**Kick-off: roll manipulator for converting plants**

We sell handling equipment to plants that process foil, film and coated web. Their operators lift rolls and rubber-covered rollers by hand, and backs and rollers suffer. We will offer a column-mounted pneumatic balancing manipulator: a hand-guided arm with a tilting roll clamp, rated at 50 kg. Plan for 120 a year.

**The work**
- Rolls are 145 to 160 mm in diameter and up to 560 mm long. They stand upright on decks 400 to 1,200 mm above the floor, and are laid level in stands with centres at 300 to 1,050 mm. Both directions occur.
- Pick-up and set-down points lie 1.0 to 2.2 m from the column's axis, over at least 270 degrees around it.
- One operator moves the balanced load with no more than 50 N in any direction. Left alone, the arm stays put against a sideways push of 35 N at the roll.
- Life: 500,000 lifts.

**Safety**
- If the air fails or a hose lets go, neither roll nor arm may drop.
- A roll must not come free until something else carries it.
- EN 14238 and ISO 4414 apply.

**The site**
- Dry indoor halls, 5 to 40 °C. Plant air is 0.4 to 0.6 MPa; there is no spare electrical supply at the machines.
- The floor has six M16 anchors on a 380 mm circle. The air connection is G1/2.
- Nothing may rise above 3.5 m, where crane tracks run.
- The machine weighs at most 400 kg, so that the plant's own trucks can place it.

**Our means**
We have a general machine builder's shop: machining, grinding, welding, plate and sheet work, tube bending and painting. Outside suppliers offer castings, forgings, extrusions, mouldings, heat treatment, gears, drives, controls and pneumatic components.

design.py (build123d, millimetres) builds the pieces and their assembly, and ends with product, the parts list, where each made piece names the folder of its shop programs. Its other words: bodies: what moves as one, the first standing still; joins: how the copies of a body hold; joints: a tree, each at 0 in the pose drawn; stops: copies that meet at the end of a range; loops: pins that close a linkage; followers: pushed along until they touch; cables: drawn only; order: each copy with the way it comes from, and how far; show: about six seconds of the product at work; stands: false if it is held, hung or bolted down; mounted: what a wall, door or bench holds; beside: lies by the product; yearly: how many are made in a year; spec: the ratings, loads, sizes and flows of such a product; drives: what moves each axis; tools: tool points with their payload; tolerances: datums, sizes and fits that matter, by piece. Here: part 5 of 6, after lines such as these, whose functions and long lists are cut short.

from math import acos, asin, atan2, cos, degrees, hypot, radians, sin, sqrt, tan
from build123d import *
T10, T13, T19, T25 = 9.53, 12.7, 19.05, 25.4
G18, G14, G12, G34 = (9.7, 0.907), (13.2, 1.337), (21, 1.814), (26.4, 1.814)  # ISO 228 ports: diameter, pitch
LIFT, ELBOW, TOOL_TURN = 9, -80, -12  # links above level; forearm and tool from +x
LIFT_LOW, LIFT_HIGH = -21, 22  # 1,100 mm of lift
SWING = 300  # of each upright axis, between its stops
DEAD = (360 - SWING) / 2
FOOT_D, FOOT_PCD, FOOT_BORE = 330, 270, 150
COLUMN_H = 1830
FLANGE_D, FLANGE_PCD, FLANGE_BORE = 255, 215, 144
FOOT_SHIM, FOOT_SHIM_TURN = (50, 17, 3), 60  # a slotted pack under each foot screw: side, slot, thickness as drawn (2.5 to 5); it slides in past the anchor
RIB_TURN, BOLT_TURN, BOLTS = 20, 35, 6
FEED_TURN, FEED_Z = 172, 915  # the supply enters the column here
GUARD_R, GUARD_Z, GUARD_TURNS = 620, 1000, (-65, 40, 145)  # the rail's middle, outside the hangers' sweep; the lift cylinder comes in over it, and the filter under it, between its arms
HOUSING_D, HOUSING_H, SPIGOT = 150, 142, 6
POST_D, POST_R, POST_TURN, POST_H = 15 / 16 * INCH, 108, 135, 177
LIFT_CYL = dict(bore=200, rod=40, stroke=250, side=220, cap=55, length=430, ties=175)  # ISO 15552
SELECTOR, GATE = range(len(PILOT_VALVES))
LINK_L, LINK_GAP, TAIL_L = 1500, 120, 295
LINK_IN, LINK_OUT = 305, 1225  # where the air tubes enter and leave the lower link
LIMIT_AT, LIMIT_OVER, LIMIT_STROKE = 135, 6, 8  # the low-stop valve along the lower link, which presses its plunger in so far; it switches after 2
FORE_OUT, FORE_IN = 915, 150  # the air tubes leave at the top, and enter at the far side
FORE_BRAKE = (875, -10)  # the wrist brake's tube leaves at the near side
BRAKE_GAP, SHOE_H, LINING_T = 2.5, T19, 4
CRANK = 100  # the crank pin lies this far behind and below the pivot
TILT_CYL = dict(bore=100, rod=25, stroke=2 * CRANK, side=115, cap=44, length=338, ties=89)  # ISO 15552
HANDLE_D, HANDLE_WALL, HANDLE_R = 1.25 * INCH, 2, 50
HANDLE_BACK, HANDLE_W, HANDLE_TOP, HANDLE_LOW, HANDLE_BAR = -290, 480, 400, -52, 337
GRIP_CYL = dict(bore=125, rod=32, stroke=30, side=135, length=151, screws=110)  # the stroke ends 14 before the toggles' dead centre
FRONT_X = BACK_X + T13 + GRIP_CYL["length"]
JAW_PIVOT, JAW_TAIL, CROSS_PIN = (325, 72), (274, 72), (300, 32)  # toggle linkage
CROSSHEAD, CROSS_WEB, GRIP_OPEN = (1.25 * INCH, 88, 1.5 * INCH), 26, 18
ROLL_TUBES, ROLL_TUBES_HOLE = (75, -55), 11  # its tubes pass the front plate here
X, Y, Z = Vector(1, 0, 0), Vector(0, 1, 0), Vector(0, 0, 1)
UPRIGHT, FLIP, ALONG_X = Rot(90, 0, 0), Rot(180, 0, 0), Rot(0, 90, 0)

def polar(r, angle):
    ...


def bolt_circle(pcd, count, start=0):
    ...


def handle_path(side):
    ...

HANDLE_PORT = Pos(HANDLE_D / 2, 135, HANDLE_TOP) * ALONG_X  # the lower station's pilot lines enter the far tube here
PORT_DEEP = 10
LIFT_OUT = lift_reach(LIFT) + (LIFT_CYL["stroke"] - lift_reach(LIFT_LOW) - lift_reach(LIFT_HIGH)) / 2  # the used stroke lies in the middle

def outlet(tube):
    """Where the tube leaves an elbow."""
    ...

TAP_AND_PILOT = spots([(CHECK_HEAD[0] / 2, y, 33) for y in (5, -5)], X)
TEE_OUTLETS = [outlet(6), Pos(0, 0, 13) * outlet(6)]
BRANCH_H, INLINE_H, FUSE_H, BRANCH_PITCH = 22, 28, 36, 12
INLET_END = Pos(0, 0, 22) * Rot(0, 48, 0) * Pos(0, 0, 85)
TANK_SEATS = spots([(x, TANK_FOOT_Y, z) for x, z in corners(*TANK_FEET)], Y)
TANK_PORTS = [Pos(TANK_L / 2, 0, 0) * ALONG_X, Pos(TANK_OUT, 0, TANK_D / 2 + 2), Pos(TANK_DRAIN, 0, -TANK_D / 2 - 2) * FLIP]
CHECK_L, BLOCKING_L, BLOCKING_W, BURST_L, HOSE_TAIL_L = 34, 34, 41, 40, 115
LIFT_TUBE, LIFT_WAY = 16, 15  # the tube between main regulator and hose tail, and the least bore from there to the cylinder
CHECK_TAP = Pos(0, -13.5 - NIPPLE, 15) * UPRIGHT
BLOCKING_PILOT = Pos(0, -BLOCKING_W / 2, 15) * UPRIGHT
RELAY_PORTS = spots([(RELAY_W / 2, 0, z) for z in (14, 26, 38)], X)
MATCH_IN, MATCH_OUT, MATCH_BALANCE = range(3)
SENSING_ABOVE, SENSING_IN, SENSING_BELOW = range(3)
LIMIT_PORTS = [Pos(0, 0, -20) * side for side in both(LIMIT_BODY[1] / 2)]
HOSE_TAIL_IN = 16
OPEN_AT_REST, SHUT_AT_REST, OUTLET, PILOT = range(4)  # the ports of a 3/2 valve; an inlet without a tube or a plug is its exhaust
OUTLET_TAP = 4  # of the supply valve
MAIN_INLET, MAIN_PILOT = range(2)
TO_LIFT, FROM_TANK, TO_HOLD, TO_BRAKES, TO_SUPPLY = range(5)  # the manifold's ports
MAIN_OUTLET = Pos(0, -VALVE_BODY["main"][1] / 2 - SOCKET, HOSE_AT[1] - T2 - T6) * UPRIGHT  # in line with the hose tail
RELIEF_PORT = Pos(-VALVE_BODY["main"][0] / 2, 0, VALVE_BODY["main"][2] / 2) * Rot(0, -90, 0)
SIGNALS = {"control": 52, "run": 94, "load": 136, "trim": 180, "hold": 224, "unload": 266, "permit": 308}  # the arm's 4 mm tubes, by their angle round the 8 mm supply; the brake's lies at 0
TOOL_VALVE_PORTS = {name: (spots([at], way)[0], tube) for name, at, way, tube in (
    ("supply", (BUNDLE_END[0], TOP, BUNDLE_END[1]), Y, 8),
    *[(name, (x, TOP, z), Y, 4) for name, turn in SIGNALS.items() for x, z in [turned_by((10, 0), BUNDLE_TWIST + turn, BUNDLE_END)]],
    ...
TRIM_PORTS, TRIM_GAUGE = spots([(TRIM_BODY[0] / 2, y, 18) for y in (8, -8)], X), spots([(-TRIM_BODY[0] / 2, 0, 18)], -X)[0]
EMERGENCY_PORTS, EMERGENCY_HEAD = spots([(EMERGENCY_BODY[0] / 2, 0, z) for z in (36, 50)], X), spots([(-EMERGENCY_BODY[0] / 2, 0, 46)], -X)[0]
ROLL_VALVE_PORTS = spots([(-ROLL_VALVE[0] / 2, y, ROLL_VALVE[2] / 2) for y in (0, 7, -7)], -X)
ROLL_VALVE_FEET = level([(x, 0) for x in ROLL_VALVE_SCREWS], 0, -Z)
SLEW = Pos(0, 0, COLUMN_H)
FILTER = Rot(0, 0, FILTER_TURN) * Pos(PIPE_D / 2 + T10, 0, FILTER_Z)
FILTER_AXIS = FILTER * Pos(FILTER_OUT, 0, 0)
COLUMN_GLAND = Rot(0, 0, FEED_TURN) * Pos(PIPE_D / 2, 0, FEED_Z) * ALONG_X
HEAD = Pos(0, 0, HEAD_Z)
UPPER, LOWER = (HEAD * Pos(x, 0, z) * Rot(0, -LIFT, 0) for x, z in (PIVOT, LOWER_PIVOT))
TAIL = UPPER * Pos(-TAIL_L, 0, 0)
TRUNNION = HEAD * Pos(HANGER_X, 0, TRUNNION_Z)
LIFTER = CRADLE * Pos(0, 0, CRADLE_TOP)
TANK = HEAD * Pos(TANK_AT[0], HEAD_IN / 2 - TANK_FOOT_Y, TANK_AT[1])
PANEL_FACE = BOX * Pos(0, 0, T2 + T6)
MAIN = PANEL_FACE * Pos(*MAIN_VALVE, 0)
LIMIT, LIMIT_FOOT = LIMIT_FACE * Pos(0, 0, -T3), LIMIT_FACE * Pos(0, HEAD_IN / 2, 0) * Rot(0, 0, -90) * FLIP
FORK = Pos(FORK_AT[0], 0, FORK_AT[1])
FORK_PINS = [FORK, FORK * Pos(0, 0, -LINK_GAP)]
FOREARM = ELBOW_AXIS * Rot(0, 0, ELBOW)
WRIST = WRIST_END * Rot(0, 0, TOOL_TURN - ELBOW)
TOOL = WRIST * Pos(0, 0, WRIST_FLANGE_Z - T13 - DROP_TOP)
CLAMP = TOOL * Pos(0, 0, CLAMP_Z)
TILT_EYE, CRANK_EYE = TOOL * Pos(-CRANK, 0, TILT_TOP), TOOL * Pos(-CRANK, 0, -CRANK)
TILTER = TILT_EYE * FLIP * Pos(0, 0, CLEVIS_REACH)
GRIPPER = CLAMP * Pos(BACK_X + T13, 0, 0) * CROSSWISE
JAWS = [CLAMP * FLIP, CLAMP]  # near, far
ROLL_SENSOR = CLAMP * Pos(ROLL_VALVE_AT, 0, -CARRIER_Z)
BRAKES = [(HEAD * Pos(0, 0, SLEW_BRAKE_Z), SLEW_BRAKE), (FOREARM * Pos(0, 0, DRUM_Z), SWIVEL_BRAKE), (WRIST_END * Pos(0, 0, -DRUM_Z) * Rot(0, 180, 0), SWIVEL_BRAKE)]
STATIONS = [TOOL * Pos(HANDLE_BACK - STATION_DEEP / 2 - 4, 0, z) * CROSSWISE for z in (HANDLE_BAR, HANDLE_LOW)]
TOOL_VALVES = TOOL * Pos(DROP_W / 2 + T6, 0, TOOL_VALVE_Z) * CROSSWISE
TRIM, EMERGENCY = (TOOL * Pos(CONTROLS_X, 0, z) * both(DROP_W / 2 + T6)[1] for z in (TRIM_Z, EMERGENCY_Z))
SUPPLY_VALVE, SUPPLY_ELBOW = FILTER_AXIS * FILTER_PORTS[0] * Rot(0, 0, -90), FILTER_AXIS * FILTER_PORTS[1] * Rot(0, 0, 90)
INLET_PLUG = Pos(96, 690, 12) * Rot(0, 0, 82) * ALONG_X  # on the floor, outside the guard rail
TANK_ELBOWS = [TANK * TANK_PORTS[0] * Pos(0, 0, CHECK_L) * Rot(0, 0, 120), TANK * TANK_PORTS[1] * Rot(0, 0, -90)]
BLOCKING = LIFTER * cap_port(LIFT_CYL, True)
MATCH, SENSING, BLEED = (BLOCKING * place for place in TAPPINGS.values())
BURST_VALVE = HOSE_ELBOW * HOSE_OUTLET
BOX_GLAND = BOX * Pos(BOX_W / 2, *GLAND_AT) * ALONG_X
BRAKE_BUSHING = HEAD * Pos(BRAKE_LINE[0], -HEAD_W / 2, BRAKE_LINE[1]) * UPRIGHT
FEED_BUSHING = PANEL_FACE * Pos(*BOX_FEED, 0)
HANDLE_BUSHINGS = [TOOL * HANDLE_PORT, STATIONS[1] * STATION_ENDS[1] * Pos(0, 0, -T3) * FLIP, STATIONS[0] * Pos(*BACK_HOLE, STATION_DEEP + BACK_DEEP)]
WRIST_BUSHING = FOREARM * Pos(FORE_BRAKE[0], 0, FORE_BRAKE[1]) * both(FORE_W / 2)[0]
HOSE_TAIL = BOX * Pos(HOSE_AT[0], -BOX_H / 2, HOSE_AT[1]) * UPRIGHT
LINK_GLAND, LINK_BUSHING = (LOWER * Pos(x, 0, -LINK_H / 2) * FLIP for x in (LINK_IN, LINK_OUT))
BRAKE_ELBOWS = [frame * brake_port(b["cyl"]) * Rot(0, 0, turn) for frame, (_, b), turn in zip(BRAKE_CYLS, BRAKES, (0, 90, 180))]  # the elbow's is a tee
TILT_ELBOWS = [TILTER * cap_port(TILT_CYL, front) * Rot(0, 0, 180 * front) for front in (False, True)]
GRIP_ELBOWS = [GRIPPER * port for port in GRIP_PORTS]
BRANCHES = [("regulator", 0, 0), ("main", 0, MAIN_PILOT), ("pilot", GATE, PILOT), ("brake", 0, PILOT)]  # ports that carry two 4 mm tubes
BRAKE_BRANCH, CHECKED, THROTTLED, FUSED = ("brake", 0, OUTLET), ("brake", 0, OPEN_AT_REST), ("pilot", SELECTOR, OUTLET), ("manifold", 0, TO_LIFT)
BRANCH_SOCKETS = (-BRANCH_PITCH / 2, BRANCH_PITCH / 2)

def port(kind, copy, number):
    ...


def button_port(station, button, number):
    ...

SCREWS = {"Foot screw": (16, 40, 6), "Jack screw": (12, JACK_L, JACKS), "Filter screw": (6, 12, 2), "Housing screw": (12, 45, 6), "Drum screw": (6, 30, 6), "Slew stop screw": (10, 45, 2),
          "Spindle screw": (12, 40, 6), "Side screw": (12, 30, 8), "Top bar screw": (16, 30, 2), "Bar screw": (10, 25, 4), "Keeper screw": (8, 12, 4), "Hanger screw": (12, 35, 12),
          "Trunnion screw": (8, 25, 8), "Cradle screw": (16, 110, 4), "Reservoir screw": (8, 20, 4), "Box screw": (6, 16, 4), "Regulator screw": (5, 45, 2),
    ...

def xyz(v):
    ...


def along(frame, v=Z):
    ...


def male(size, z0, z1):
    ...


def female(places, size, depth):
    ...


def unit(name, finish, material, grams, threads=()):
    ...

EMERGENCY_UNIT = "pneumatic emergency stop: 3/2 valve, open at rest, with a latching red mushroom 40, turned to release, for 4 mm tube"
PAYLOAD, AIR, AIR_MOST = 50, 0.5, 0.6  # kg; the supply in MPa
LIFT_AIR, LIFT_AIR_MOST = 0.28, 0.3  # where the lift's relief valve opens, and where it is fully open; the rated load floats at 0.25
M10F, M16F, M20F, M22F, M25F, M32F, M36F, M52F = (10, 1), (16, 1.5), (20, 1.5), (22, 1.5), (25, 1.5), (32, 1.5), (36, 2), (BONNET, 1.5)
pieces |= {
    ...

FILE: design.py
    "Reservoir": unit("aluminium air reservoir, 4.5 litres, 10 bar", "#27407a paint", "aluminium", 2000, female(TANK_SEATS, 8, 16) + female(TANK_PORTS, G12, 12)),
    "Pilot regulator": unit("precision pressure regulator G1/4, 0.1 to 8 bar", "light grey paint", "aluminium", 300),
    "Load regulator": unit("miniature precision pressure regulator, 0.05 to 4 bar, with locking knob and gauge port, for 4 mm tube", "light grey paint", "aluminium", 150,
                           female([TRIM_GAUGE], G18, PORT_DEEP)),
    "Main regulator": unit("air-piloted relieving regulator G1/2, 8 bar, with a second port on its outlet", "light grey paint", "aluminium", 700, female([RELIEF_PORT], G12, PORT_DEEP + 2)),
    "Pilot valve": unit("air-piloted 3/2 valve G1/8, for 4 mm tube", "aluminium", "aluminium", 140),
    "Brake valve": unit("air-piloted 3/2 valve G1/8, for 6 mm tube", "aluminium", "aluminium", 140),
    "Supply valve": unit("air-piloted 3/2 valve G1/4, switching at 3.5 bar, with a tapping on its outlet", "aluminium", "aluminium", 150),
    "Manifold": unit("five-way air manifold", "aluminium", "aluminium", 200),
    "Tool valves": unit("block of air-piloted valves: 5/2 clamp, 5/3 tilt with exhaust centre, two-hand relay, self-holding 3/2 for load and for run, AND and OR elements",
                        "#e2531d paint", "aluminium", 480),
    "Roll valve": unit("miniature 5/2 plunger valve with 15 mm of overtravel, for 4 mm tube", "black plastic", "acetal (POM)", 15, female(ROLL_VALVE_FEET, 4, 9)),
    "Button valve": unit("3/2 panel valve for a 22 mm actuator, with through supply, for 4 mm tube", "black plastic", "acetal (POM)", 35, female([FLIP], M22F, 14)),
    "Halt valve": unit("3/2 panel valve for a 22 mm actuator, open at rest, with through supply, for 4 mm tube", "black plastic", "acetal (POM)", 35, female([FLIP], M22F, 14)),
    "Emergency valve": unit(EMERGENCY_UNIT, "yellow plastic", "acetal (POM)", 60, female([EMERGENCY_HEAD], M22F, 14)),
    "Emergency button": unit(EMERGENCY_UNIT, "red plastic", "ABS", 30, male(M22F, 0, -14)),
    "Button": unit("mushroom push-button head 40, M22x1.5", "#f3eee0 plastic", "ABS", 20, male(M22F, 0, -14)),
    "Roll": {**unit("demonstration roll 160 x 560", "#efa52a paint", "steel", 8000), "prop": True},
}


def c(name, *numbers):
    """Copies of a piece: c("Gusset", 1, 3)."""
    return [f"{name}-{n}" for n in numbers]


def upto(name, last, first=1):
    return c(name, *range(first, last + 1))


def every(*names):
    return [copy for name in names for copy in upto(name, SCREWS[name][2])]


def one(*names):
    return [f"{name}-1" for name in names]


def jaw_copies(k):
    return c("Jaw plate", 2 * k - 1, 2 * k) + c("Jaw pad", 2 * k - 1, 2 * k) + c("Jaw bush", 2 * k - 1, 2 * k) + c("Toggle spacer", 2 * k - 1, 2 * k) + [
        f"{name}-{k}" for name in ("Jaw hub", "Jaw shoe", "Jaw tail pin")]


bodies = {
    "column": one("Floor plate"),
    "head": one("Slew spindle", "Slew tab washer", "Slew nut", "Slew plate", "Slew stop", "Floor block", "Near side plate", "Far side plate", "Top bar", "Head cover", "Reservoir",
                "Check valve", "Control box", "Valve panel", "Main regulator", "Relief valve", "Supply valve", "Manifold", "Pilot throttle", "Brake check valve", "Inflow fuse", "Box gland",
                "Gland nut", "Brake bushing", "Feed bushing", "Hose tail", "Hose tail nut", "Box lid", "Slew brake plate", "Slew brake cylinder", "Brake elbow", "Slew ring",
                "Pilot regulator", "Brake valve", "Brake branch", "Drain cock", "Limit bracket", "Limit valve", "Limit nut")
    + every("Slew stop screw", "Spindle screw", "Side screw", "Top bar screw", "Bar screw", "Keeper screw", "Hanger screw", "Trunnion screw", "Reservoir screw", "Box screw", "Regulator screw",
            "Main regulator screw", "Valve screw", "Brake plate screw", "Slew brake screw", "Limit screw") + upto("Guide pin", 2) + upto("Slew stop dowel", 2) + upto("Hanger nut", 12) + upto("Lid nut", 4)
    + upto("Slew cone", 2) + upto("Side dowel", 4) + upto("Spacer bar", 2) + upto("Buffer bar", 2) + upto("Buffer", 2) + upto("Cover screw", 8) + upto("Hanger", 2) + upto("Hanger dowel", 4)
    + upto("Trunnion housing", 2) + upto("Trunnion outer ring", 2) + upto("Pilot valve", 2) + upto("Lid screw", 4) + c("Supply elbow", 2, 3)
    + upto("Head pin", 2) + upto("Link inner ring", 4) + upto("Link ring", 4) + upto("Pin keeper", 4) + upto("Pin screw", 10, 7) + upto("Side washer", 8) + upto("Trunnion dowel", 2)
    + upto("Signal branch", 4),
    "limit plunger": one("Limit plunger"),
    "lift cylinder": one("Trunnion shaft", "Lift cylinder caps", "Lift cylinder barrel", "Blocking valve", "Hose elbow", "Burst valve", "Silencer", "Match valve", "Sensing valve", "Bleed valve",
                         "Small gauge") + ["Pilot throttle-2"] + every("Cradle screw") + upto("Trunnion inner ring", 2) + upto("Cradle bar", 2) + upto("Cradle set screw", 2),
    "lift rod": one("Lift cylinder rod", "Lift jam nut", "Rod eye"),
    "upper link": one("Upper link tube", "Root boss", "End boss", "Tail pin") + upto("Tail plate", 2) + upto("Tail spacer", 2) + c("Link outer ring", 1, 2, 5, 6)
    + c("End washer", 5, 6) + c("Pin screw", 5, 6),
    "lower link": one("Lower link tube", "Link gland", "Tube bushing") + ["Root boss-2", "End boss-2"] + c("Link outer ring", 3, 4, 7, 8),
    "fork": one("Fork web", "Fork block", "Elbow spindle", "Elbow drum", "Elbow sleeve", "Elbow tab washer", "Elbow nut", "Drum key", "Stop pin", "Elbow buffer") + upto("Fork cheek", 2)
    + upto("Fork pin", 2) + upto("Link sleeve", 2) + upto("Elbow cone", 2) + upto("Link inner ring", 8, 5) + upto("Link ring", 8, 5) + upto("End washer", 4) + upto("Pin screw", 4)
    + upto("Fork shim", 8),
    "forearm": one("Elbow hub", "Forearm tube", "Wrist hub", "Elbow seal", "Wrist seal", "Elbow cap", "Wrist cap", "Elbow stop", "Wrist stop", "Elbow saddle", "Wrist saddle", "Brake tee")
    + upto("Swivel brake plate", 2) + upto("Elbow cup", 2) + upto("Wrist cup", 2) + upto("Cap screw", 6) + every("Brake screw") + upto("Guide pin", 6, 3) + upto("Brake cylinder", 2)
    + ["Brake elbow-2", "Brake bushing-2"] + c("Tube bushing", 2, 3),
    "drop tube": one("Wrist spindle", "Wrist flange", "Wrist drum", "Wrist sleeve", "Wrist tab washer", "Wrist nut", "Top flange", "Drop tube", "Toe flange", "Eye pad", "Eye bracket", "Near handle tube",
                     "Far handle tube", "Tool valves", "Tilt plate", "Tilt pin", "Wrist stop pin", "Wrist buffer", "Blind bushing") + ["Drum key-2"] + upto("Handle bushing", 3)
    + upto("Bolt sleeve", 2) + upto("Station cover", 2) + upto("Station nut", 4) + upto("Button plug", 2) + every("Station screw")
    + every("Wrist screw", "Eye screw", "Handle bolt", "Tool valve screw", "Toe screw") + upto("Wrist cone", 2) + upto("Drop rib", 8) + upto("Eye bush", 2) + upto("Handle stub", 2)
    + upto("Handle plate", 2) + upto("Handle nut", 2) + upto("Button station", 2) + upto("Button valve", 7) + upto("Button", 8) + upto("Tilt cheek", 2) + upto("Small washer", 2)
    + upto("Small pin screw", 2) + upto("Tilt shim", 4) + upto("Valve pad", 3) + one("Halt valve", "Load regulator", "Emergency valve", "Emergency button") + ["Small gauge-2"]
    + every("Emergency valve screw"),
    "tilt cylinder": one("Rear clevis", "Tilt cylinder rear cap", "Tilt cylinder barrel", "Tilt cylinder front cap", "Eye pin") + every("Clevis screw") + upto("Tilt elbow", 2)
    + c("Small washer", 3, 4) + c("Small pin screw", 3, 4) + upto("Cushion screw", 2),
    "tilt rod": one("Tilt cylinder rod", "Tilt jam nut", "Knuckle", "Crank pin") + c("Small washer", 5, 6) + c("Small pin screw", 5, 6),
    "clamp": one("Crank", "Mount plate", "Back plate", "Front plate", "Grip cylinder", "Roll valve", "Roll") + ["Eye bush-3"] + every("Mount screw", "Tie screw", "Grip screw", "Roll valve screw")
    + upto("Tilt bush", 2) + upto("Tie bar", 4) + upto("Grip elbow", 2) + upto("Jaw carrier", 2) + upto("Jaw pin", 2) + upto("Small washer", 10, 7) + upto("Small pin screw", 10, 7) + upto("Jaw shim", 8),
    "crosshead": one("Grip rod", "Crosshead", "Crosshead screw") + upto("Crosshead pin", 2),
    "near jaw": jaw_copies(1),
    "far jaw": jaw_copies(2),
    "near toggle": ["Toggle link-1", *c("Toggle bush", 1, 2)],
    "far toggle": ["Toggle link-2", *c("Toggle bush", 3, 4)],
    "slew shoe": one("Slew shoe", "Slew lining", "Slew brake rod", "Shoe screw"),
    "elbow shoe": [*one("Elbow shoe", "Elbow lining", "Brake rod"), "Shoe screw-2"],
    "wrist shoe": [*one("Wrist shoe", "Wrist lining"), "Brake rod-2", "Shoe screw-3"],
}


def joined(how, copies, *others):
    return [[a, b, how] for a in copies for b in others]


# The sockets' collets grip the stems of these fittings.
PLUG_INS = dict(zip(upto("Signal branch", 4) + one("Brake branch", "Brake check valve", "Pilot throttle", "Inflow fuse"),
                    [*one("Pilot regulator", "Main regulator"), f"Pilot valve-{GATE + 1}", *one("Brake valve") * 3, f"Pilot valve-{SELECTOR + 1}", "Manifold-1"]))

# Welds are MIG fillets all round, with legs of the thinner wall and 8 at most; the ends of the spindles, jaw hubs, bolt sleeves and guard rails are welded in grooves and dressed flush.
joins = [
    *joined("weld", one("Column foot", "Column flange", "Filter pad") + upto("Gusset", 4) + upto("Flange rib", 4), "Column pipe-1"),
    *joined("weld", upto("Gusset", 4), "Column foot-1"), *joined("weld", upto("Flange rib", 4), "Column flange-1"),
    *joined("weld", upto("Guard arm", 3), "Column pipe-1"), *joined("weld", c("Guard arm", 2, 3), "Guard rail-1"), *joined("weld", one("Guard arm", "Guard rail"), "Guard rail-2"),

    *joined("weld", one("Housing flange", "Post lug"), "Slew housing-1"), ["Slew plate-1", "Slew spindle-1", "weld"], ["Wrist flange-1", "Wrist spindle-1", "weld"],
    *joined("weld", one("Root boss", "End boss"), "Upper link tube-1"), *joined("weld", ["Root boss-2", "End boss-2"], "Lower link tube-1"),
    *joined("weld", upto("Tail plate", 2), "Upper link tube-1", "Root boss-1"),
    *joined("weld", upto("Fork cheek", 2), "Fork block-1", "Fork web-1"), *joined("weld", one("Fork web", "Elbow spindle"), "Fork block-1"),
    *joined("weld", one("Elbow hub", "Wrist hub") + upto("Swivel brake plate", 2), "Forearm tube-1"),
    *[join for k, axis in enumerate(("Elbow", "Wrist"), 1) for join in (
        *joined("weld", one(f"{axis} stop", f"{axis} saddle"), f"Swivel brake plate-{k}"), *joined("weld", one(f"{axis} saddle"), f"{axis} hub-1", "Forearm tube-1"))],
    *joined("weld", one("Top flange", "Toe flange", "Eye pad") + upto("Valve pad", 3) + upto("Drop rib", 8) + upto("Bolt sleeve", 2), "Drop tube-1"),
    *joined("weld", upto("Drop rib", 4), "Toe flange-1"), *joined("weld", upto("Drop rib", 8, 5), "Top flange-1"),
    *joined("weld", ["Handle plate-1", "Handle stub-1", "Button station-2"], "Near handle tube-1"),
    *joined("weld", ["Handle plate-2", "Handle stub-2", "Button station-2"], "Far handle tube-1"), *joined("weld", upto("Handle stub", 2), "Button station-1"),
    *joined("weld", upto("Tilt cheek", 2), "Tilt plate-1"), ["Crank-1", "Mount plate-1", "weld"], *joined("weld", upto("Jaw carrier", 2), "Front plate-1"),
    *[join for k in (1, 2) for join in joined("weld", c("Jaw plate", 2 * k - 1, 2 * k), f"Jaw hub-{k}", f"Jaw shoe-{k}")],
    *joined("press", upto("Slew cup", 2), "Slew housing-1"), ["Slew seal-1", "Slew drum-1", "press"],
    *joined("press", [*upto("Elbow cup", 2), "Elbow seal-1"], "Elbow hub-1"), *joined("press", [*upto("Wrist cup", 2), "Wrist seal-1"], "Wrist hub-1"),
    *[join for k, boss in enumerate(c("Root boss", 1, 2) + c("End boss", 1, 2)) for join in joined("press", c("Link outer ring", 2 * k + 1, 2 * k + 2), boss)],
    *[[f"Trunnion {name}-{k}", f"Trunnion housing-{k}", "press"] for name in ("outer ring", "dowel") for k in (1, 2)], *joined("press", upto("Trunnion inner ring", 2), "Trunnion shaft-1"),
    *joined("press", upto("Side dowel", 4), "Floor block-1"), *joined("press", c("Hanger dowel", 1, 2), "Near side plate-1"), *joined("press", c("Hanger dowel", 3, 4), "Far side plate-1"),
    *joined("press", upto("Slew stop dowel", 2), "Slew plate-1"), *joined("press", upto("Lid nut", 4), "Control box-1"),
    *[join for k in (1, 2) for join in joined("press", c("Station nut", 2 * k - 1, 2 * k), f"Station cover-{k}")],
    ["Slew buffer-1", "Stop post-1", "press"], ["Elbow buffer-1", "Stop pin-1", "press"], ["Wrist buffer-1", "Wrist stop pin-1", "press"],
    *[[copy, socket, "press"] for copy, socket in PLUG_INS.items()], ["Pilot throttle-2", "Blocking valve-1", "press"],
    ["Button plug-1", "Button valve-4", "press"], ["Button plug-2", "Button valve-5", "press"], ["Handle bushing-3", "Station cover-1", "press"], ["Blind bushing-1", "Station cover-2", "press"],
    *joined("press", one("Brake bushing", "Feed bushing"), "Near side plate-1"), ["Handle bushing-1", "Far handle tube-1", "press"], ["Handle bushing-2", "Button station-2", "press"],
    ["Tube bushing-1", "Lower link tube-1", "press"], *joined("press", [*c("Tube bushing", 2, 3), "Brake bushing-2"], "Forearm tube-1"),
    ["Stop pin-1", "Fork block-1", "press"], ["Wrist stop pin-1", "Wrist flange-1", "press"],
    *[join for k, brake in enumerate(["Slew brake plate-1", *upto("Swivel brake plate", 2)]) for join in joined("press", c("Guide pin", 2 * k + 1, 2 * k + 2), brake)],
    *[[f"{axis} lining-1", f"{axis} shoe-1", "glue"] for axis in ("Slew", "Elbow", "Wrist")],
    *joined("press", upto("Eye bush", 2), "Eye bracket-1"), *joined("press", ["Eye bush-3", *upto("Tilt bush", 2)], "Crank-1"), *joined("press", upto("Crosshead pin", 2), "Crosshead-1"),
    *[join for k in (1, 2) for join in (*joined("press", c("Jaw bush", 2 * k - 1, 2 * k), f"Jaw hub-{k}"), *joined("press", c("Toggle bush", 2 * k - 1, 2 * k), f"Toggle link-{k}"),
                                        *joined("press", c("Jaw plate", 2 * k - 1, 2 * k), f"Jaw tail pin-{k}"), *joined("glue", c("Jaw pad", 2 * k - 1, 2 * k), f"Jaw shoe-{k}"))],
]

# Pieces that share two dowels are screwed together before they are painted, the head with its two pins in place. The dowel holes are drilled and reamed
# through both at the press size; then the pieces are parted, the one that slides off is opened to H7, and they are marked and stay a set.
REAMED_TOGETHER = [[f"{side} side plate", mate] for side in ("Near", "Far") for mate in ("Hanger", "Floor block")] + [["Slew plate", "Slew stop"]]

# ---------------------------------------------------------------- motion
TX, TY, FX, FY = along(TOOL, X), along(TOOL, Y), along(FOREARM, X), along(FOREARM, Y)
SLEW_RANGE = [POST_TURN - 360 + DEAD, POST_TURN - DEAD]
ELBOW_RANGE = [-SWING / 2 - ELBOW, SWING / 2 - ELBOW]
WRIST_RANGE = [-SWING / 2 - TOOL_TURN + ELBOW, SWING / 2 - TOOL_TURN + ELBOW]
LIFT_RANGE = [LIFT_LOW - LIFT, LIFT_HIGH - LIFT]
SHOES = [("slew", "head", "Slew"), ("elbow", "forearm", "Elbow"), ("wrist", "forearm", "Wrist")]
BRAKE_PAIRS = [one("Slew brake cylinder", "Slew brake rod"), *([f"Brake cylinder-{k}", f"Brake rod-{k}"] for k in (1, 2))]


def joint(name, kind, on, moves, at, axis, travel=None):
    return {"name": name, "type": kind, "on": on, "moves": moves, "at": xyz(at), "axis": [round(v, 7) for v in axis], **({"range": travel} if travel else {})}


def loop(a, b, at, axis):
    return {"between": [a, b], "at": xyz(at), "axis": [round(v, 7) for v in axis]}


joints = [
    joint("slew", "hinge", "column", "head", SLEW * Pos(0, 0, HOUSING_H / 2), Z, SLEW_RANGE),
    joint("lift", "hinge", "head", "upper link", UPPER, -Y, LIFT_RANGE),
    joint("lower pivot", "hinge", "head", "lower link", LOWER, -Y),
    joint("fork pivot", "hinge", "upper link", "fork", FORK, -Y),
    joint("trunnion", "hinge", "head", "lift cylinder", TRUNNION, Y),
    joint("lift stroke", "slide", "lift cylinder", "lift rod", LIFTER * Pos(0, 0, LIFT_CYL["length"]), along(LIFTER), [-LIFT_OUT, LIFT_CYL["stroke"] - LIFT_OUT]),
    joint("limit", "slide", "head", "limit plunger", LIMIT, along(LIMIT, -Z), [0, LIMIT_STROKE]),
    joint("elbow", "hinge", "fork", "forearm", FOREARM, Z, ELBOW_RANGE),
    joint("wrist", "hinge", "forearm", "drop tube", WRIST, Z, WRIST_RANGE),
    joint("tilt", "hinge", "drop tube", "clamp", TOOL, TY, [0, 90]),
    joint("tilt eye", "hinge", "drop tube", "tilt cylinder", TILT_EYE, TY),
    joint("tilt stroke", "slide", "tilt cylinder", "tilt rod", TILTER * Pos(0, 0, TILT_CYL["length"]), -Z, [-TILT_CYL["stroke"], 0]),
    joint("grip", "slide", "clamp", "crosshead", GRIPPER * Pos(0, 0, GRIP_CYL["length"]), TX, [0, GRIP_OPEN]),  # without a roll it closes 12 further
    *[joint(f"{side} jaw pivot", "hinge", "clamp", f"{side} jaw", jaw * Pos(*JAW_PIVOT, 0), Z) for side, jaw in zip(("near", "far"), JAWS)],
    *[joint(f"{side} toggle pivot", "hinge", "crosshead", f"{side} toggle", jaw * Pos(*CROSS_PIN, 0), Z) for side, jaw in zip(("near", "far"), JAWS)],
    *[joint(f"{axis} brake", "slide", on, f"{axis} shoe", frame * Pos(b["at"], 0, 0), along(frame, -X), [0, BRAKE_GAP]) for (axis, on, _), (frame, b) in zip(SHOES, BRAKES)],
]
loops = [
    loop("lower link", "fork", FORK_PINS[1], Y), loop("lift rod", "upper link", TAIL, Y), loop("tilt rod", "clamp", CRANK_EYE, TY),
    *[loop(f"{side} toggle", f"{side} jaw", jaw * Pos(*JAW_TAIL, 0), Z) for side, jaw in zip(("near", "far"), JAWS)],
]
stops = [
    *[{"joint": "slew", "at": end, "between": one("Slew stop", "Slew buffer")} for end in SLEW_RANGE],
    {"joint": "lift", "at": LIFT_RANGE[0], "between": one("Lower link tube", "Buffer")},
    {"joint": "lift", "at": LIFT_RANGE[1], "between": ["Tail plate-1", "Buffer-2"]},
    *[{"joint": "elbow", "at": end, "between": one("Elbow stop", "Elbow buffer")} for end in ELBOW_RANGE],
    *[{"joint": "wrist", "at": end, "between": one("Wrist stop", "Wrist buffer")} for end in WRIST_RANGE],
    {"joint": "tilt", "at": 0, "between": one("Tilt cylinder rod", "Tilt cylinder front cap")},
    {"joint": "tilt", "at": 90, "between": one("Tilt cylinder rod", "Tilt cylinder rear cap")},
    {"joint": "grip", "at": 0, "between": one("Jaw pad", "Roll")},
    {"joint": "grip", "at": GRIP_OPEN, "between": one("Grip rod", "Grip cylinder")},
    *[{"joint": f"{axis} brake", "at": 0, "between": pair} for (axis, _, _), pair in zip(SHOES, BRAKE_PAIRS)],
    *[{"joint": f"{axis} brake", "at": BRAKE_GAP, "between": one(f"{name} lining", f"{name} drum")} for axis, _, name in SHOES],
]


def drive(name, by, cyl, pulls, arm, speed, brake=False, air=(AIR, AIR_MOST)):
    """What the piston gives at the joint: N on a slide, N m with a lever arm in metres."""
    area = 0.785 * (cyl["bore"] ** 2 - pulls * cyl["rod"] ** 2)
    rated, peak = (round((pressure * area - cyl.get("spring", 0)) * arm) for pressure in air)
    return {"joint": name, "by": by, "rated": rated, "peak": peak, "speed": speed, "brake": brake}


# The hand turns slew, elbow and wrist; at 0.5 MPa their brakes hold about 220, 80 and 25 N m.
drives = [
    drive("lift", one("Lift cylinder barrel", "Lift cylinder rod"), LIFT_CYL, True, TAIL_L * cos(radians(LIFT_HIGH)) / 1000, 19, brake=True, air=(LIFT_AIR, LIFT_AIR_MOST)),
    drive("tilt", one("Tilt cylinder barrel", "Tilt cylinder rod"), TILT_CYL, False, CRANK / 1000, 25, brake=True),
    drive("grip", one("Grip cylinder", "Grip rod"), GRIP_CYL, True, 1, 20, brake=True),
    *[drive(f"{axis} brake", pair, b["cyl"], False, 1, 25) for (axis, _, _), pair, (_, b) in zip(SHOES, BRAKE_PAIRS, BRAKES)],
]


# ---------------------------------------------------------------- air lines
#   supply: plug - shut-off valve - filter-regulator - column - hollow slew spindle - non-return valve - reservoir, with its drain cock - manifold (10 x 8 tube, red)
#   lift: manifold - inflow fuse - main regulator, with its sealed relief valve - 16 x 13 tube - black hose - burst valve - blocking valve - rod side of the lift cylinder;
#     the other side breathes through a silencer. The fuse shuts when the arm rises at 0.4 m/s loaded or 0.5 empty, and the burst valve when it falls
#   "control" is taken from the plant's side of the non-return valve, and so goes when the inlet is shut or the plant's air fails. It feeds both balances and the lower buttons
#   balance: the pilot regulator in the box (empty, 0.164 MPa) or the load regulator at the handle ("trim", set by its gauge: 0.177 for 8 kg, 0.205 for 25, 0.247 for 50)
#     - selector, worked by "load" - throttle, which takes a second over a rise - main regulator's pilot, and the match valve's reference
#   buttons: grip, release, tilt down and tilt up above; second hand, load, run and stop below. Grip and release need the second hand too; the tilt runs only while its button is held
#   "run" holds itself on through the emergency valve and the stop button, in series and both open at rest. The holding line has a 0.3 leak, so that a kinked or pulled tube ends it too.
#     It opens the supply valve and vents the brake valve: without it the three brakes are on, and blocking valve, tilt, grip and upper buttons have no air
#   tool: manifold - supply valve - conduit - lower link - forearm - valve block on the drop tube (8 mm, blue)
#   tilt and grip: two tubes each, through throttled pilot checks; a 4 mm tube from each elbow's tap opens the other elbow's check
#   "hold" comes straight from the reservoir. While the roll valve is pressed it feeds "load", which holds itself on through a stop or an air failure,
#     and makes up the clamp's leakage through a shuttle in its closing line
#   only "permit" or a lost roll ends "load". If it ends without "permit" it trips "run", which stays off until it is pressed again
#   blocking valve: supply valve - gate - match valve - throttle, a second's delay - pilot. The match valve passes only while the cylinder is less than 0.02 MPa over the balance,
#     so a hanging roll is not let go before the regulator carries it
#   "release" with a roll in the jaws gives "unload" for as long as both hands press. That shuts the gate, and so the blocking valve, and goes through the limit valve to the sensing valve:
#     over 0.15 MPa it opens the bleed valve (0.06 m/s), and under that it returns as "permit", which opens the jaws. The empty arm needs 0.164, so "permit" comes only when a support
#     takes the whole roll and 80 N more; the limit valve cuts it off 44 mm before the arm would rest on its own buffer. Empty jaws open without it
#   without air: the bleed valve's knob lowers the load and vents the cylinder, down to zero on the sensing valve's gauge
#   brakes: manifold - non-return valve, which keeps them on without air - brake valve - slew brake, and elbow brake - wrist brake
RED, BLUE, BLACK = "#d8331f plastic", "#3a9be0 plastic", "black rubber"


def via(body, frame, *points):
    """Stations of a line in a link's frame: (x, y, z), or (x, y, z, heading)."""
    return [(body, (frame * Pos(*p[:3])).position, along(frame, p[3]) if len(p) > 3 else None) for p in points]


def out_of(body, port, clear=0):
    return via(body, port, (0, 0, 0, Z), *[(0, 0, clear, Z)] * bool(clear))


def into(body, port, clear=0):
    return via(body, port, *[(0, 0, clear, -Z)] * bool(clear), (0, 0, 0, -Z))


def headed(stations):
    """Gives each station without a heading the one between its neighbours."""
    return [(body, at, (way or (at - stations[k - 1][1]).normalized() + (stations[k + 1][1] - at).normalized()).normalized()) for k, (body, at, way) in enumerate(stations)]


def strand(stations, r, turn):
    """One tube of a bundle, r off its middle."""
    stations, result = headed(stations), []
    last = stations[0][2]
    side = last.cross(Vector(0.3, 0.5, 0.8)).normalized()
    for body, at, way in stations:
        side = (side - (last + way) * (side.dot(way) / (1 + last.dot(way)))).normalized()
        last = way
        result.append((body, at + (side * cos(radians(turn)) + way.cross(side) * sin(radians(turn))) * r, way))
    return result


def line(d, finish, *parts):
    return {"d": d, "finish": finish, "through": [[body, xyz(at), xyz(way)] for body, at, way in headed([s for part in parts for s in part])]}


def mouth(kind, copy, number, socket=0):
    """Where a tube enters a port in the box, or the fitting that is plugged into it."""
    at = (kind, copy, number)
    if at in (*BRANCHES, BRAKE_BRANCH):
        return port(*at) * Pos(0, BRANCH_SOCKETS[socket], BRANCH_H)
    return port(*at) * Pos(0, 0, {THROTTLED: INLINE_H, CHECKED: INLINE_H, FUSED: FUSE_H}.get(at, 0))


def in_box(*points):
    return via("head", PANEL_FACE, *points)


def in_head(*points):
    return via("head", HEAD, *points)


def jumper(d, start, end, *points):
    return line(d, BLUE, out_of("head", start), in_box(*points), into("head", end))


def feed(k, way):
    """Place k of the six round the 10 mm supply in the box's back: leaving the box along -Z, or entering it along Z."""
    x, y = polar(FEED_R, 60 * k)
    return via("head", FEED_BUSHING, *[(x, y, z, way) for z in sorted((2, -18), reverse=way.Z < 0)])


def fed(k, start, *points):
    return out_of("head", start) + in_box(*points) + feed(k, -Z)


def to_tool(name, finish, *parts):
    """One of the 4 mm tubes between the box and the tool's valve block."""
    return line(4, finish, *parts, strand(TO_TOOL, SIGNAL_R, BRAKE_TURN + SIGNALS[name]), into("drop tube", block_port(name)))


def on_lifter(*points):
    return via("lift cylinder", HEAD, *points)


def on_tool(*points):
    return via("drop tube", TOOL, *points)


def block_port(name):
    return TOOL_VALVES * TOOL_VALVE_PORTS[name][0]


def in_station(station, *points):
    return via("drop tube", STATIONS[station], *points)


def signal(station, k, *ends):
    """One of the five pilot tubes between the valve block and a button station; the first is its supply."""
    bundle, turn = TO_STATION[station]
    return line(4, BLUE, out_of("drop tube", block_port(f"{station} {k}")), strand(bundle, PILOT_R, turn + 72 * k), *ends)


def in_handle(side):
    """The middle of a handle tube, from its first bend to its last."""
    path = [Vector(p) for p in handle_path(side)]
    ways = [(b - a).normalized() for a, b in zip(path, path[1:])]
    return on_tool(*[(*(corner + way * reach), way) for corner, before, after in zip(path[1:], ways, ways[1:]) for way, reach in ((before, -HANDLE_R), (after, HANDLE_R))])


CONDUIT = (out_of("head", BOX_GLAND * Pos(0, 0, 34)) + in_head((85, -198, 418), (130, -185, 335), (143, -165, 235), (168, -142, 176), (212, -100, 172), (243, -45, 222))
           + via("lower link", LINK_GLAND, (0, 0, 55, -Z), (0, 0, 22, -Z)))
TO_ELBOW = (via("head", BOX_GLAND, (0, 0, -16, Z)) + CONDUIT
            + via("lower link", LOWER, (LINK_IN, 0, -27, Z), (LINK_IN + 34, 0, 7, X), (LINK_OUT - 34, 0, 7, X), (LINK_OUT, 0, -27, -Z), (LINK_OUT, 0, -42, -Z))
            + via("fork", FORK, (-205, 0, -275), (-182, 5, -345), (-205, 15, -415), (-225, 50, -455), (-150, 95, -425))
            + via("forearm", FOREARM, (-60, 100, 8), (60, 135, 12), (FORE_IN, 62, 0, -Y)))
TO_WRIST = (via("forearm", FOREARM, (FORE_IN, 30, 0, -Y), (FORE_IN + 34, -4, 0, X), (FORE_OUT - 36, 0, -3, X), (FORE_OUT, 0, 33, Z), (FORE_OUT, 0, 60, Z), (890, -8, 135), (825, -20, 165),
                (760, -42, 135), (748, -60, 70), (785, -68, 15), (860, -72, -35), (960, -85, -80), (1020, -85, -135))
            + on_tool((-105, -35, 850), (-135, -45, 780), (-125, -52, 712), (-70, -56, 692), (-12, -56, 668), (22, -52, 598), (48, -20, 510), (56, 16, 450, -Z)))
TO_TOOL = TO_ELBOW + TO_WRIST
TO_UPPER = on_tool((54, -4, 322, Vector(0, -1, -2)), (36, -42, 306), (-25, -70, 345), (-140, -90, 366)) + into("drop tube", HANDLE_BUSHINGS[2], 25)
TO_LOWER = (on_tool((56, 114, 382, Y)) + via("drop tube", HANDLE_BUSHINGS[0], (0, 0, 14, -Z), (0, 0, 0, -Z)) + on_tool((-4, HANDLE_PORT.position.Y + 20, HANDLE_TOP, Y)) + in_handle(1)
            + out_of("drop tube", HANDLE_BUSHINGS[1]))
TO_ROLL_VALVE = (on_tool((66, 72, 280, -Z), (34, 86, 150), (10, 100, 40)) + via("clamp", CLAMP, (45, 100, -30), (100, 84, -54))  # behind the tool, past the tilt's axis
                 + via("clamp", CLAMP, (FRONT_X - 40, *ROLL_TUBES, X), (FRONT_X + T13, *ROLL_TUBES, X), (246, 75, -41, Z), (246, 60, -26, -Y), (246, 20, -26, -Y), (266, 0, -27, X)))
TO_STATION = {"upper": (TO_UPPER, 216), "lower": (TO_LOWER, 257)}
SIGNAL_R, BRAKE_R, BRAKE_TURN, PILOT_R, ROLL_TURN, FEED_R = 6.1, 7.1, 214, 3.5, 60, 8.5
BRAKE_STRAND = strand(TO_TOOL, BRAKE_R, BRAKE_TURN)
FEED_LOOP = in_head((40, 15, 62), (150, 45, 48), (228, 55, 70), (251, 55, 128), (225, 58, 180), (150, 66, 188))  # slack for the slew, in a sleeve

cables = [
    line(10, RED, out_of("column", INLET_PLUG * FLIP, 364), via("column", Pos(), (22, 215, 45), (-40, 135, 135), (-125, 85, 235)),
         via("column", FILTER_AXIS, (-40, -195, -585), (0, -208, -436), (0, -192, -316), (0, -160, -180)), into("column", SUPPLY_VALVE * INLET_END)),
    line(10, RED, out_of("column", SUPPLY_ELBOW * outlet(10)), via("column", FILTER_AXIS, (22, 48, -105), (48, 5, -148), (48, -60, -186), (25, -124, -210), (-34, -170, -174), (-90, -165, -105)),
         into("column", COLUMN_GLAND, 30), via("column", Rot(0, 0, FEED_TURN), (62, 0, FEED_Z, -X), (0, 0, FEED_Z + 62, Z), (0, 0, COLUMN_H - 60, Z)),
         in_head((0, 0, 10, Z)), FEED_LOOP, in_head((90, 72, 186)), into("head", TANK_ELBOWS[0] * outlet(10))),
    line(10, RED, out_of("head", TANK_ELBOWS[1] * outlet(10)), via("head", FEED_BUSHING, (0, 0, -18, Z), (0, 0, 2, Z)), in_box((46, -60, 31), (-22, -8, 69), (-96, -10, 68)),
         into("head", mouth("manifold", 0, FROM_TANK))),
    jumper(10, mouth(*FUSED), mouth("main", 0, MAIN_INLET), (-119, -17, 103), (-60, -34, 105)),
    line(LIFT_TUBE, BLUE, out_of("head", MAIN * MAIN_OUTLET), via("head", HOSE_TAIL, (0, 0, -HOSE_TAIL_IN, Z))),
    line(24, BLACK, out_of("head", HOSE_TAIL * Pos(0, 0, HOSE_TAIL_L)), in_head((-240, -172, -77), (-291, -174, -191), (-366, -166, -248), (-445, -138, -226)),
         into("lift cylinder", BURST_VALVE * Pos(0, 0, BURST_L))),
    line(25, BLACK, CONDUIT),
    line(16, BLACK, in_head((0, 0, 10, Z)), FEED_LOOP, in_head((90, 72, 186, -X))),

    # control air and the balance
    line(4, RED, fed(0, mouth("regulator", 0, 0), (-32, 7, 78), (32, -33, 43)), in_head((-87, -73, 222), (8, -42, 173)), into("head", TANK * TANK_PORTS[0] * CHECK_TAP)),
    to_tool("control", RED, out_of("head", mouth("regulator", 0, 0, 1)), in_box((-40, 73, 87), (150, 135, 73))),
    jumper(4, mouth("regulator", 0, 1), mouth("pilot", SELECTOR, OPEN_AT_REST), (-99, 106, 64), (-51, 101, 52)),
    to_tool("trim", BLUE, out_of("head", mouth("pilot", SELECTOR, SHUT_AT_REST)), in_box((15, 113, 59), (151, 127, 92))),
    to_tool("load", BLUE, out_of("head", mouth("pilot", SELECTOR, PILOT)), in_box((70, 119, 65), (151, 136, 87))),
    jumper(4, mouth(*THROTTLED), mouth("main", 0, MAIN_PILOT, 1), (5, 51, 93), (2, -19, 105)),
    line(4, BLUE, fed(4, mouth("main", 0, MAIN_PILOT), (8, -54, 100), (25, -62, 98)), in_head((-202, -78, 206), (-324, -57, 119), (-394, -45, 70)), on_lifter((-443, -35, 35)),
         into("lift cylinder", MATCH * RELAY_PORTS[MATCH_BALANCE])),
    *[line(4, BLUE, out_of("drop tube", block_port(name)), on_tool(*points), into("drop tube", TRIM * TRIM_PORTS[k]))
      for k, (name, points) in enumerate((("trim air", [(45, 52, 259), (45, 55, 194)]), ("trim set", [(50, 54, 284), (48, 58, 251)])))],

    # run, and the tool's supply
    line(4, BLACK, out_of("drop tube", block_port("stop air")), on_tool((46, 108, 341), (49, 85, 286)), into("drop tube", EMERGENCY * EMERGENCY_PORTS[0])),
    line(4, BLUE, out_of("drop tube", EMERGENCY * EMERGENCY_PORTS[1]), on_tool((56, 105, 322), (58, 124, 394)), strand(TO_LOWER, PILOT_R, TO_STATION["lower"][1])[1:],
         into("drop tube", button_port(1, 3, 1))),
    to_tool("run", BLUE, out_of("head", mouth("brake", 0, PILOT, 1)), in_box((123, 74, 92), (142, 131, 83))),
    jumper(4, mouth("brake", 0, PILOT), mouth("shut-off", 0, PILOT), (151, -37, 71), (151, -85, 58)),
    jumper(8, mouth("manifold", 0, TO_SUPPLY), mouth("shut-off", 0, SHUT_AT_REST), (-33, -56, 80), (41, -88, 81), (90, -100, 62)),
    line(8, BLUE, out_of("head", mouth("shut-off", 0, OUTLET)), in_box((121, -88, 63), (105, 73, 109)), TO_TOOL, into("drop tube", block_port("supply"))),
    to_tool("hold", RED, out_of("head", mouth("manifold", 0, TO_HOLD)), in_box((-37, 18, 61), (13, 43, 68), (153, 115, 87))),

    # blocking valve, and setting down
    jumper(4, mouth("shut-off", 0, OUTLET_TAP), mouth("pilot", GATE, OPEN_AT_REST), (75, -45, 55), (10, 9, 56)),
    line(4, RED, fed(3, mouth("pilot", GATE, OUTLET), (20, 30, 49), (36, -32, 34)), in_head((-206, -79, 210), (-288, -66, 142), (-373, -50, 71)), on_lifter((-449, -34, 9)),
         into("lift cylinder", MATCH * RELAY_PORTS[MATCH_IN])),
    line(4, RED, out_of("lift cylinder", MATCH * RELAY_PORTS[MATCH_OUT]), on_lifter((-464, -62, -13), (-465, -63, -30)), into("lift cylinder", BLOCKING * BLOCKING_PILOT * Pos(0, 0, INLINE_H))),
    to_tool("unload", BLUE, out_of("head", mouth("pilot", GATE, PILOT, 1)), in_box((88, 72, 80), (150, 109, 80))),
    line(4, BLUE, fed(1, mouth("pilot", GATE, PILOT), (49, 20, 72), (54, -21, 54)), in_head((-93, -71, 249), (29, -34, 238)), into("head", LIMIT * LIMIT_PORTS[0])),
    line(4, BLUE, out_of("head", LIMIT * LIMIT_PORTS[1]), in_head((-2, 42, 230), (-231, 87, 197), (-315, 85, 133), (-430, 79, 46)), on_lifter((-481, 74, 29)),
         into("lift cylinder", SENSING * RELAY_PORTS[SENSING_IN])),
    line(4, BLUE, out_of("lift cylinder", SENSING * RELAY_PORTS[SENSING_ABOVE]), on_lifter((-489, 31, -43), (-498, 19, -61)), into("lift cylinder", BLEED * RELAY_PORTS[1])),
    to_tool("permit", BLUE, out_of("lift cylinder", SENSING * RELAY_PORTS[SENSING_BELOW]), on_lifter((-497, 48, -25), (-449, 13, 29)), in_head((-410, -8, 62), (-338, -45, 135), (-183, -80, 236)),
            feed(2, Z), in_box((63, -29, 33), (94, 42, 64), (151, 111, 75))),

    # brakes
    jumper(6, mouth("manifold", 0, TO_BRAKES), mouth(*CHECKED), (-4, -17, 80), (64, -19, 83)),
    line(6, RED, fed(5, mouth(*BRAKE_BRANCH), (112, -34, 76), (92, -50, 76)), in_head((-121, -74, 225), (30, -67, 138)), via("head", BRAKE_BUSHING, (0, 0, -9, Z), (0, 0, 2, Z)),
         in_head((127, -147, 63), (149, -140, 11), (180, -110, -24)), into("head", BRAKE_ELBOWS[0] * outlet(6))),
    line(6, BLACK, out_of("head", mouth(*BRAKE_BRANCH, 1)), in_box((123, -1, 77), (144, 110, 67)), BRAKE_STRAND[:len(TO_ELBOW) - 3],
         via("forearm", FOREARM, (-109, -118, -34), (-19, -106, 39), (104, -73, 88)), into("forearm", BRAKE_ELBOWS[1] * TEE_OUTLETS[1])),
    line(6, BLACK, out_of("forearm", BRAKE_ELBOWS[1] * TEE_OUTLETS[0]), via("forearm", FOREARM, (66, -68, 71), (-30, -75, 12), (-90, -9, -14), (-48, 86, -5), (60, 119, 5)),
         BRAKE_STRAND[len(TO_ELBOW) - 1:len(TO_ELBOW) + 2], via("forearm", FOREARM, (FORE_BRAKE[0] - 60, -12, FORE_BRAKE[1], X)),
         via("forearm", WRIST_BUSHING, (0, 0, -9, Z), (0, 0, 2, Z)), via("forearm", FOREARM, (894, -68, -22), (931, -57, -55)), into("forearm", BRAKE_ELBOWS[2] * outlet(6))),

    # tilt, grip and buttons
    *[line(8, BLUE, out_of("drop tube", block_port(name)), on_tool((28, 66 + 16 * k, 320 - 14 * k), (-25, 76 + 12 * k, 328 - 20 * k), *points), into("tilt cylinder", TILT_ELBOWS[k] * outlet(8), 20))
      for k, (name, points) in enumerate((("upright", [(-120, 80, 385), (-172, 35, 455)]), ("lying", [(-110, 86, 345), (-172, 38, 343)])))],
    *[line(4, BLUE, out_of("tilt cylinder", TILT_ELBOWS[k] * TAP_AND_PILOT[0]), into("tilt cylinder", TILT_ELBOWS[1 - k] * TAP_AND_PILOT[1])) for k in (0, 1)],
    *[line(8, BLUE, out_of("drop tube", block_port(name)),  # with slack for the tilt
           on_tool((52 + 14 * k, 50, 265), (108 + 10 * k, 90, 175 + 8 * k), (190 + 6 * k, 44, 135 + 8 * k), (194 + 8 * k, -58, 92 + 6 * k)),
           via("clamp", TOOL, (170 + 14 * k, -106, 22 - 10 * k)), into("clamp", GRIP_ELBOWS[k] * outlet(8), 18)) for k, name in enumerate(("grip", "release"))],
    line(4, BLUE, out_of("clamp", GRIP_ELBOWS[0] * TAP_AND_PILOT[0]), via("clamp", CLAMP, (116, -95, 19)), into("clamp", GRIP_ELBOWS[1] * TAP_AND_PILOT[1])),
    line(4, BLUE, out_of("clamp", GRIP_ELBOWS[1] * TAP_AND_PILOT[0]), via("clamp", CLAMP, (129, -106, 23)), into("clamp", GRIP_ELBOWS[0] * TAP_AND_PILOT[1])),
    *[line(4, BLACK, out_of("drop tube", block_port(name)), strand(TO_ROLL_VALVE, 2.6, ROLL_TURN + 120 * k), into("clamp", ROLL_SENSOR * ROLL_VALVE_PORTS[k]))
      for k, name in enumerate(("closed", "roll held", "jaws empty"))],
    signal("upper", 0, in_station(0, (-105, -11, 50)), into("drop tube", button_port(0, 0, 0))),
    *[signal("upper", k + 1, in_station(0, *points), into("drop tube", button_port(0, k, 2))) for k, points in enumerate((
        [(-76, 0, 48)], [(-100, 0, 44), (-58, -8, 52)], [(-93, 4, 49), (12, 1, 52)], [(-92, -15, 49), (19, -6, 57)]))],
    *[signal("lower", k + 1, in_station(1, *points), into("drop tube", button_port(1, k, 2))) for k, points in enumerate((
        [(86, 6, 41), (-34, 7, 51)], [(111, -3, 34), (11, -4, 53)], [(109, 2, 39), (52, 1, 53)], [(85, 11, 52)]))],
    *[line(4, BLACK, out_of("drop tube", button_port(station, k, 1)), into("drop tube", button_port(station, k + 1, 0))) for station in (0, 1) for k in range(3)],
]


# ---------------------------------------------------------------- order of assembly
def put(copies, way=None, travel=0):
    copies = [copies] if isinstance(copies, str) else copies
    return {"put": copies, **({"from": [round(v, 7) for v in way], "travel": travel} if way is not None else {})}


def screw_in(name, way, *numbers):
    return put(c(name, *numbers) or every(name), way, SCREWS[name][1] + 3)


def screws_round(name, pcd, start, frame=Pos()):
    """Screws of a flange that something overhangs: each is brought in from the side."""
    _, length, count = SCREWS[name]
    return [{"put": c(name, k + 1), "path": [xyz(Z * (length + 3)), xyz(along(frame, Vector(*at)) * 3)]} for k, at in enumerate(bolt_circle(pcd / 2, count, start))]


def group(name, *steps):
    return {"group": name, "steps": list(steps)}


def capped(washer, screw, numbers, way):
    """An end washer and its screw on both ends of a pin, the one that looks along way last."""
    return [step for n, side in zip(numbers, (-way, way)) for step in (put(c(washer, n), side, 8), screw_in(screw, side, n))]


def shimmed(name, k, way, travel, axis, *pin):
    """The inner packs of a fork's pin k come along way; then the pin, and the outer packs on its ends."""
    first = 4 * k - 3
    return [put(c(name, first, first + 1), way, travel), *pin, put(c(name, first + 2), -axis, 6), put(c(name, first + 3), axis, 6)]


def tapers(axis, inner, travel):
    """Both cups, and the cone that the seal shuts in; the other cone follows the spindle, as in a wheel hub."""
    return [put(f"{axis} cup-1", -Z, travel), put(f"{axis} cup-2", Z, travel), put(f"{axis} cone-{inner}", (-Z, Z)[inner - 1], travel)]


def locked(axis, outer):
    return [put(copy, (-Z, Z)[outer - 1], 45) for copy in (f"{axis} cone-{outer}", f"{axis} tab washer-1", f"{axis} nut-1")]


def link_steps(k, tube):
    """Link k, welded and then fitted with its bearings."""
    lengthwise = along(UPPER, X)
    steps = [put(tube), put(f"Root boss-{k}", -lengthwise, 60), put(f"End boss-{k}", lengthwise, 60)]
    if k == 1:
        steps += [put("Tail plate-1", -Y, 90), put("Tail plate-2", Y, 90)]
    steps += [put(f"Link sleeve-{k}", -Y, 70)]
    return steps + [put([f"Link outer ring-{n}", f"Link inner ring-{n}"], Y if n % 2 == 0 else -Y, 45) for n in (2 * k - 1, 2 * k, 2 * k + 3, 2 * k + 4)]

def side_steps(k, side, way):
    """A side plate is bolted to its hanger on the bench, and then pinned and screwed to the floor block."""
    bolts, screws = range(6 * k - 5, 6 * k + 1), range(4 * k - 3, 4 * k + 1)
    return [group(f"{side} side", put(f"{side} side plate-1"), put(c("Hanger dowel", 2 * k - 1, 2 * k), way, 20), put(f"Hanger-{k}", way, 20), screw_in("Hanger screw", way, *bolts),
                  put(c("Hanger nut", *bolts), -way, 20)),
            put(f"@{side} side", way, 30), put(c("Side dowel", 2 * k - 1, 2 * k), way, 28), put(c("Side washer", *screws), way, 8), screw_in("Side screw", way, *screws)]


def shoe_steps(axis, way):
    return group(f"{axis} shoe", put(f"{axis} shoe-1"), put(f"{axis} lining-1", -way, 20))


def brake_steps(k, axis, way, screws, fitting):
    return [put(c("Guide pin", 2 * k + 1, 2 * k + 2), way, 36), put(f"@{axis} shoe", -way, 18), put(BRAKE_PAIRS[k], way, 50),
            put(c("Shoe screw", k + 1), along(BRAKES[k][0], Y), 26), screws, put(fitting, along(BRAKE_ELBOWS[k]), 14)]


def jaw_steps(k):
    up, inward = along(JAWS[k - 1]), along(JAWS[k - 1], -Y)
    low, high = 2 * k - 1, 2 * k
    return [group(f"jaw {k}", put(f"Jaw plate-{low}"), put([f"Jaw hub-{k}", f"Jaw shoe-{k}"], up, 20), put(f"Jaw plate-{high}", up, 20),
                  put(f"Jaw bush-{low}", up, 20), put(f"Jaw bush-{high}", -up, 20), put(c("Jaw pad", low, high), inward, 20)),
            group(f"toggle {k}", put(f"Toggle link-{k}"), put(c("Toggle bush", low, high), up, 16))]


FILTER_OUTWARD = along(FILTER, X)
order = [
    put("Floor plate-1"), put(upto("Anchor", BOLTS), Z, 25),
    group("column", put("Column foot-1"), put("Column pipe-1", Z, 20), put("Column flange-1", Z, 20),
          *[put([f"Gusset-{k + 1}", f"Flange rib-{k + 1}"], Vector(*polar(1, RIB_TURN + 90 * k)), 90) for k in range(4)], put("Filter pad-1", FILTER_OUTWARD, 20),
          *[put(f"Guard arm-{k}", Vector(*polar(1, turn)), 20) for k, turn in enumerate(GUARD_TURNS, 1)], put("Guard rail-1", Z, 30), put("Guard rail-2", Z, 30)),
    put("@column", Z, 30), *screws_round("Jack screw", FOOT_PCD, 0),
    *[put(c("Foot shim", k + 1), Vector(*at), 110) for k, at in enumerate(bolt_circle(2, BOLTS, BOLT_TURN + FOOT_SHIM_TURN))], *screws_round("Foot screw", FOOT_PCD, BOLT_TURN),

    group("spindle", put("Slew spindle-1"), put("Slew plate-1", Z, 30), put("Floor block-1", Z, 15), screw_in("Spindle screw", -Z),
          put(upto("Slew stop dowel", 2), -Z, 15), put("Slew stop-1", -Z, 15), screw_in("Slew stop screw", -Z)),
    group("slew unit", put("Slew housing-1"), put("Housing flange-1", -Z, 40), put("Post lug-1", Vector(*polar(1, POST_TURN)), 20), *tapers("Slew", 2, 45), put("Slew ring-1", Z, 15),
          put("Slew drum-1", Z, 15), screw_in("Drum screw", Z), put("Slew seal-1", Z, 20), put("Stop post-1", Z, 140), put("Slew buffer-1", Z, 30), put("@spindle", Z, 220), *locked("Slew", 1)),
    put("@slew unit", Z, 40), *screws_round("Housing screw", FLANGE_PCD, BOLT_TURN),

    *side_steps(2, "Far", Y),
    put(["Top bar-1", *upto("Spacer bar", 2)], -Y, 220), screw_in("Bar screw", Y, 3, 4), screw_in("Top bar screw", Y, 2),
    group("reservoir", put("Reservoir-1"), put("Check valve-1", X, 15), put("Supply elbow-2", X, 15), put("Supply elbow-3", Z, 15), put("Drain cock-1", -Z, 15)),
    put("@reservoir", -Y, 220), screw_in("Reservoir screw", Y),
    put("Limit bracket-1", -Y, 220), screw_in("Limit screw", -Y),
    {"put": one("Limit valve", "Limit plunger"), "path": [xyz(along(LIMIT, -Z) * 30), xyz(Y * -130)]}, put("Limit nut-1", along(LIMIT), 30),
    *side_steps(1, "Near", -Y), screw_in("Bar screw", -Y, 1, 2), screw_in("Top bar screw", -Y, 1),
    group("upper link", *link_steps(1, "Upper link tube-1")),
    group("lower link", *link_steps(2, "Lower link tube-1"), put(["Link gland-1", "Tube bushing-1"], along(LINK_GLAND), 15)),
    put("@upper link", along(UPPER, X), 600), put(c("Link ring", 1, 2), X, 240), put("Head pin-1", Y, 240),
    put("@lower link", along(LOWER, X), 300), put(c("Link ring", 3, 4), X, 260), put("Head pin-2", Y, 240),
    put("Buffer-1", X, 110), put("Buffer-2", -X, 260), put(upto("Buffer bar", 2), Y, 240), put(upto("Pin keeper", 4), Y, 10), screw_in("Pin screw", Y, 7, 8, 9, 10), screw_in("Keeper screw", Y),
    group("lift valves", put("Blocking valve-1"), put("Match valve-1", along(MATCH), 12), put("Sensing valve-1", along(SENSING), 12), put("Small gauge-1", along(SENSING), 12),
          put("Bleed valve-1", along(BLEED), 12), put("Pilot throttle-2", along(BLOCKING * BLOCKING_PILOT), 12)),
    group("lift cylinder", put(one("Lift cylinder caps", "Lift cylinder barrel", "Lift cylinder rod")), put("Lift jam nut-1", along(LIFTER), 80), put("Rod eye-1", along(LIFTER), 60),
          put(upto("Cradle bar", 2), along(LIFTER, -Z), 20), screw_in("Cradle screw", along(LIFTER, -Z)), put("@lift valves", along(BLOCKING), 15), put("Silencer-1", along(BLOCKING), 15),
          put("Hose elbow-1", along(BLOCKING), 15), put("Burst valve-1", along(BURST_VALVE), 12)),
    {"put": ["@lift cylinder"], "path": [xyz(along(LIFTER, -Z) * 430), xyz(X * -520)]}, put("Trunnion shaft-1", -Y, 310),
    *[step for k, way in ((1, -Y), (2, Y)) for step in (put([f"Trunnion outer ring-{k}", f"Trunnion inner ring-{k}"], way, 30), put(f"Trunnion housing-{k}", way, 35),
                                                       put(f"Trunnion dowel-{k}", way, 28), screw_in("Trunnion screw", way, *range(4 * k - 3, 4 * k + 1)))],
    put(upto("Cradle set screw", 2), along(LIFTER, -Z), 40),
    put(upto("Tail spacer", 2), Z, 90), put("Tail pin-1", -Y, 160), *capped("End washer", "Pin screw", (5, 6), Y),
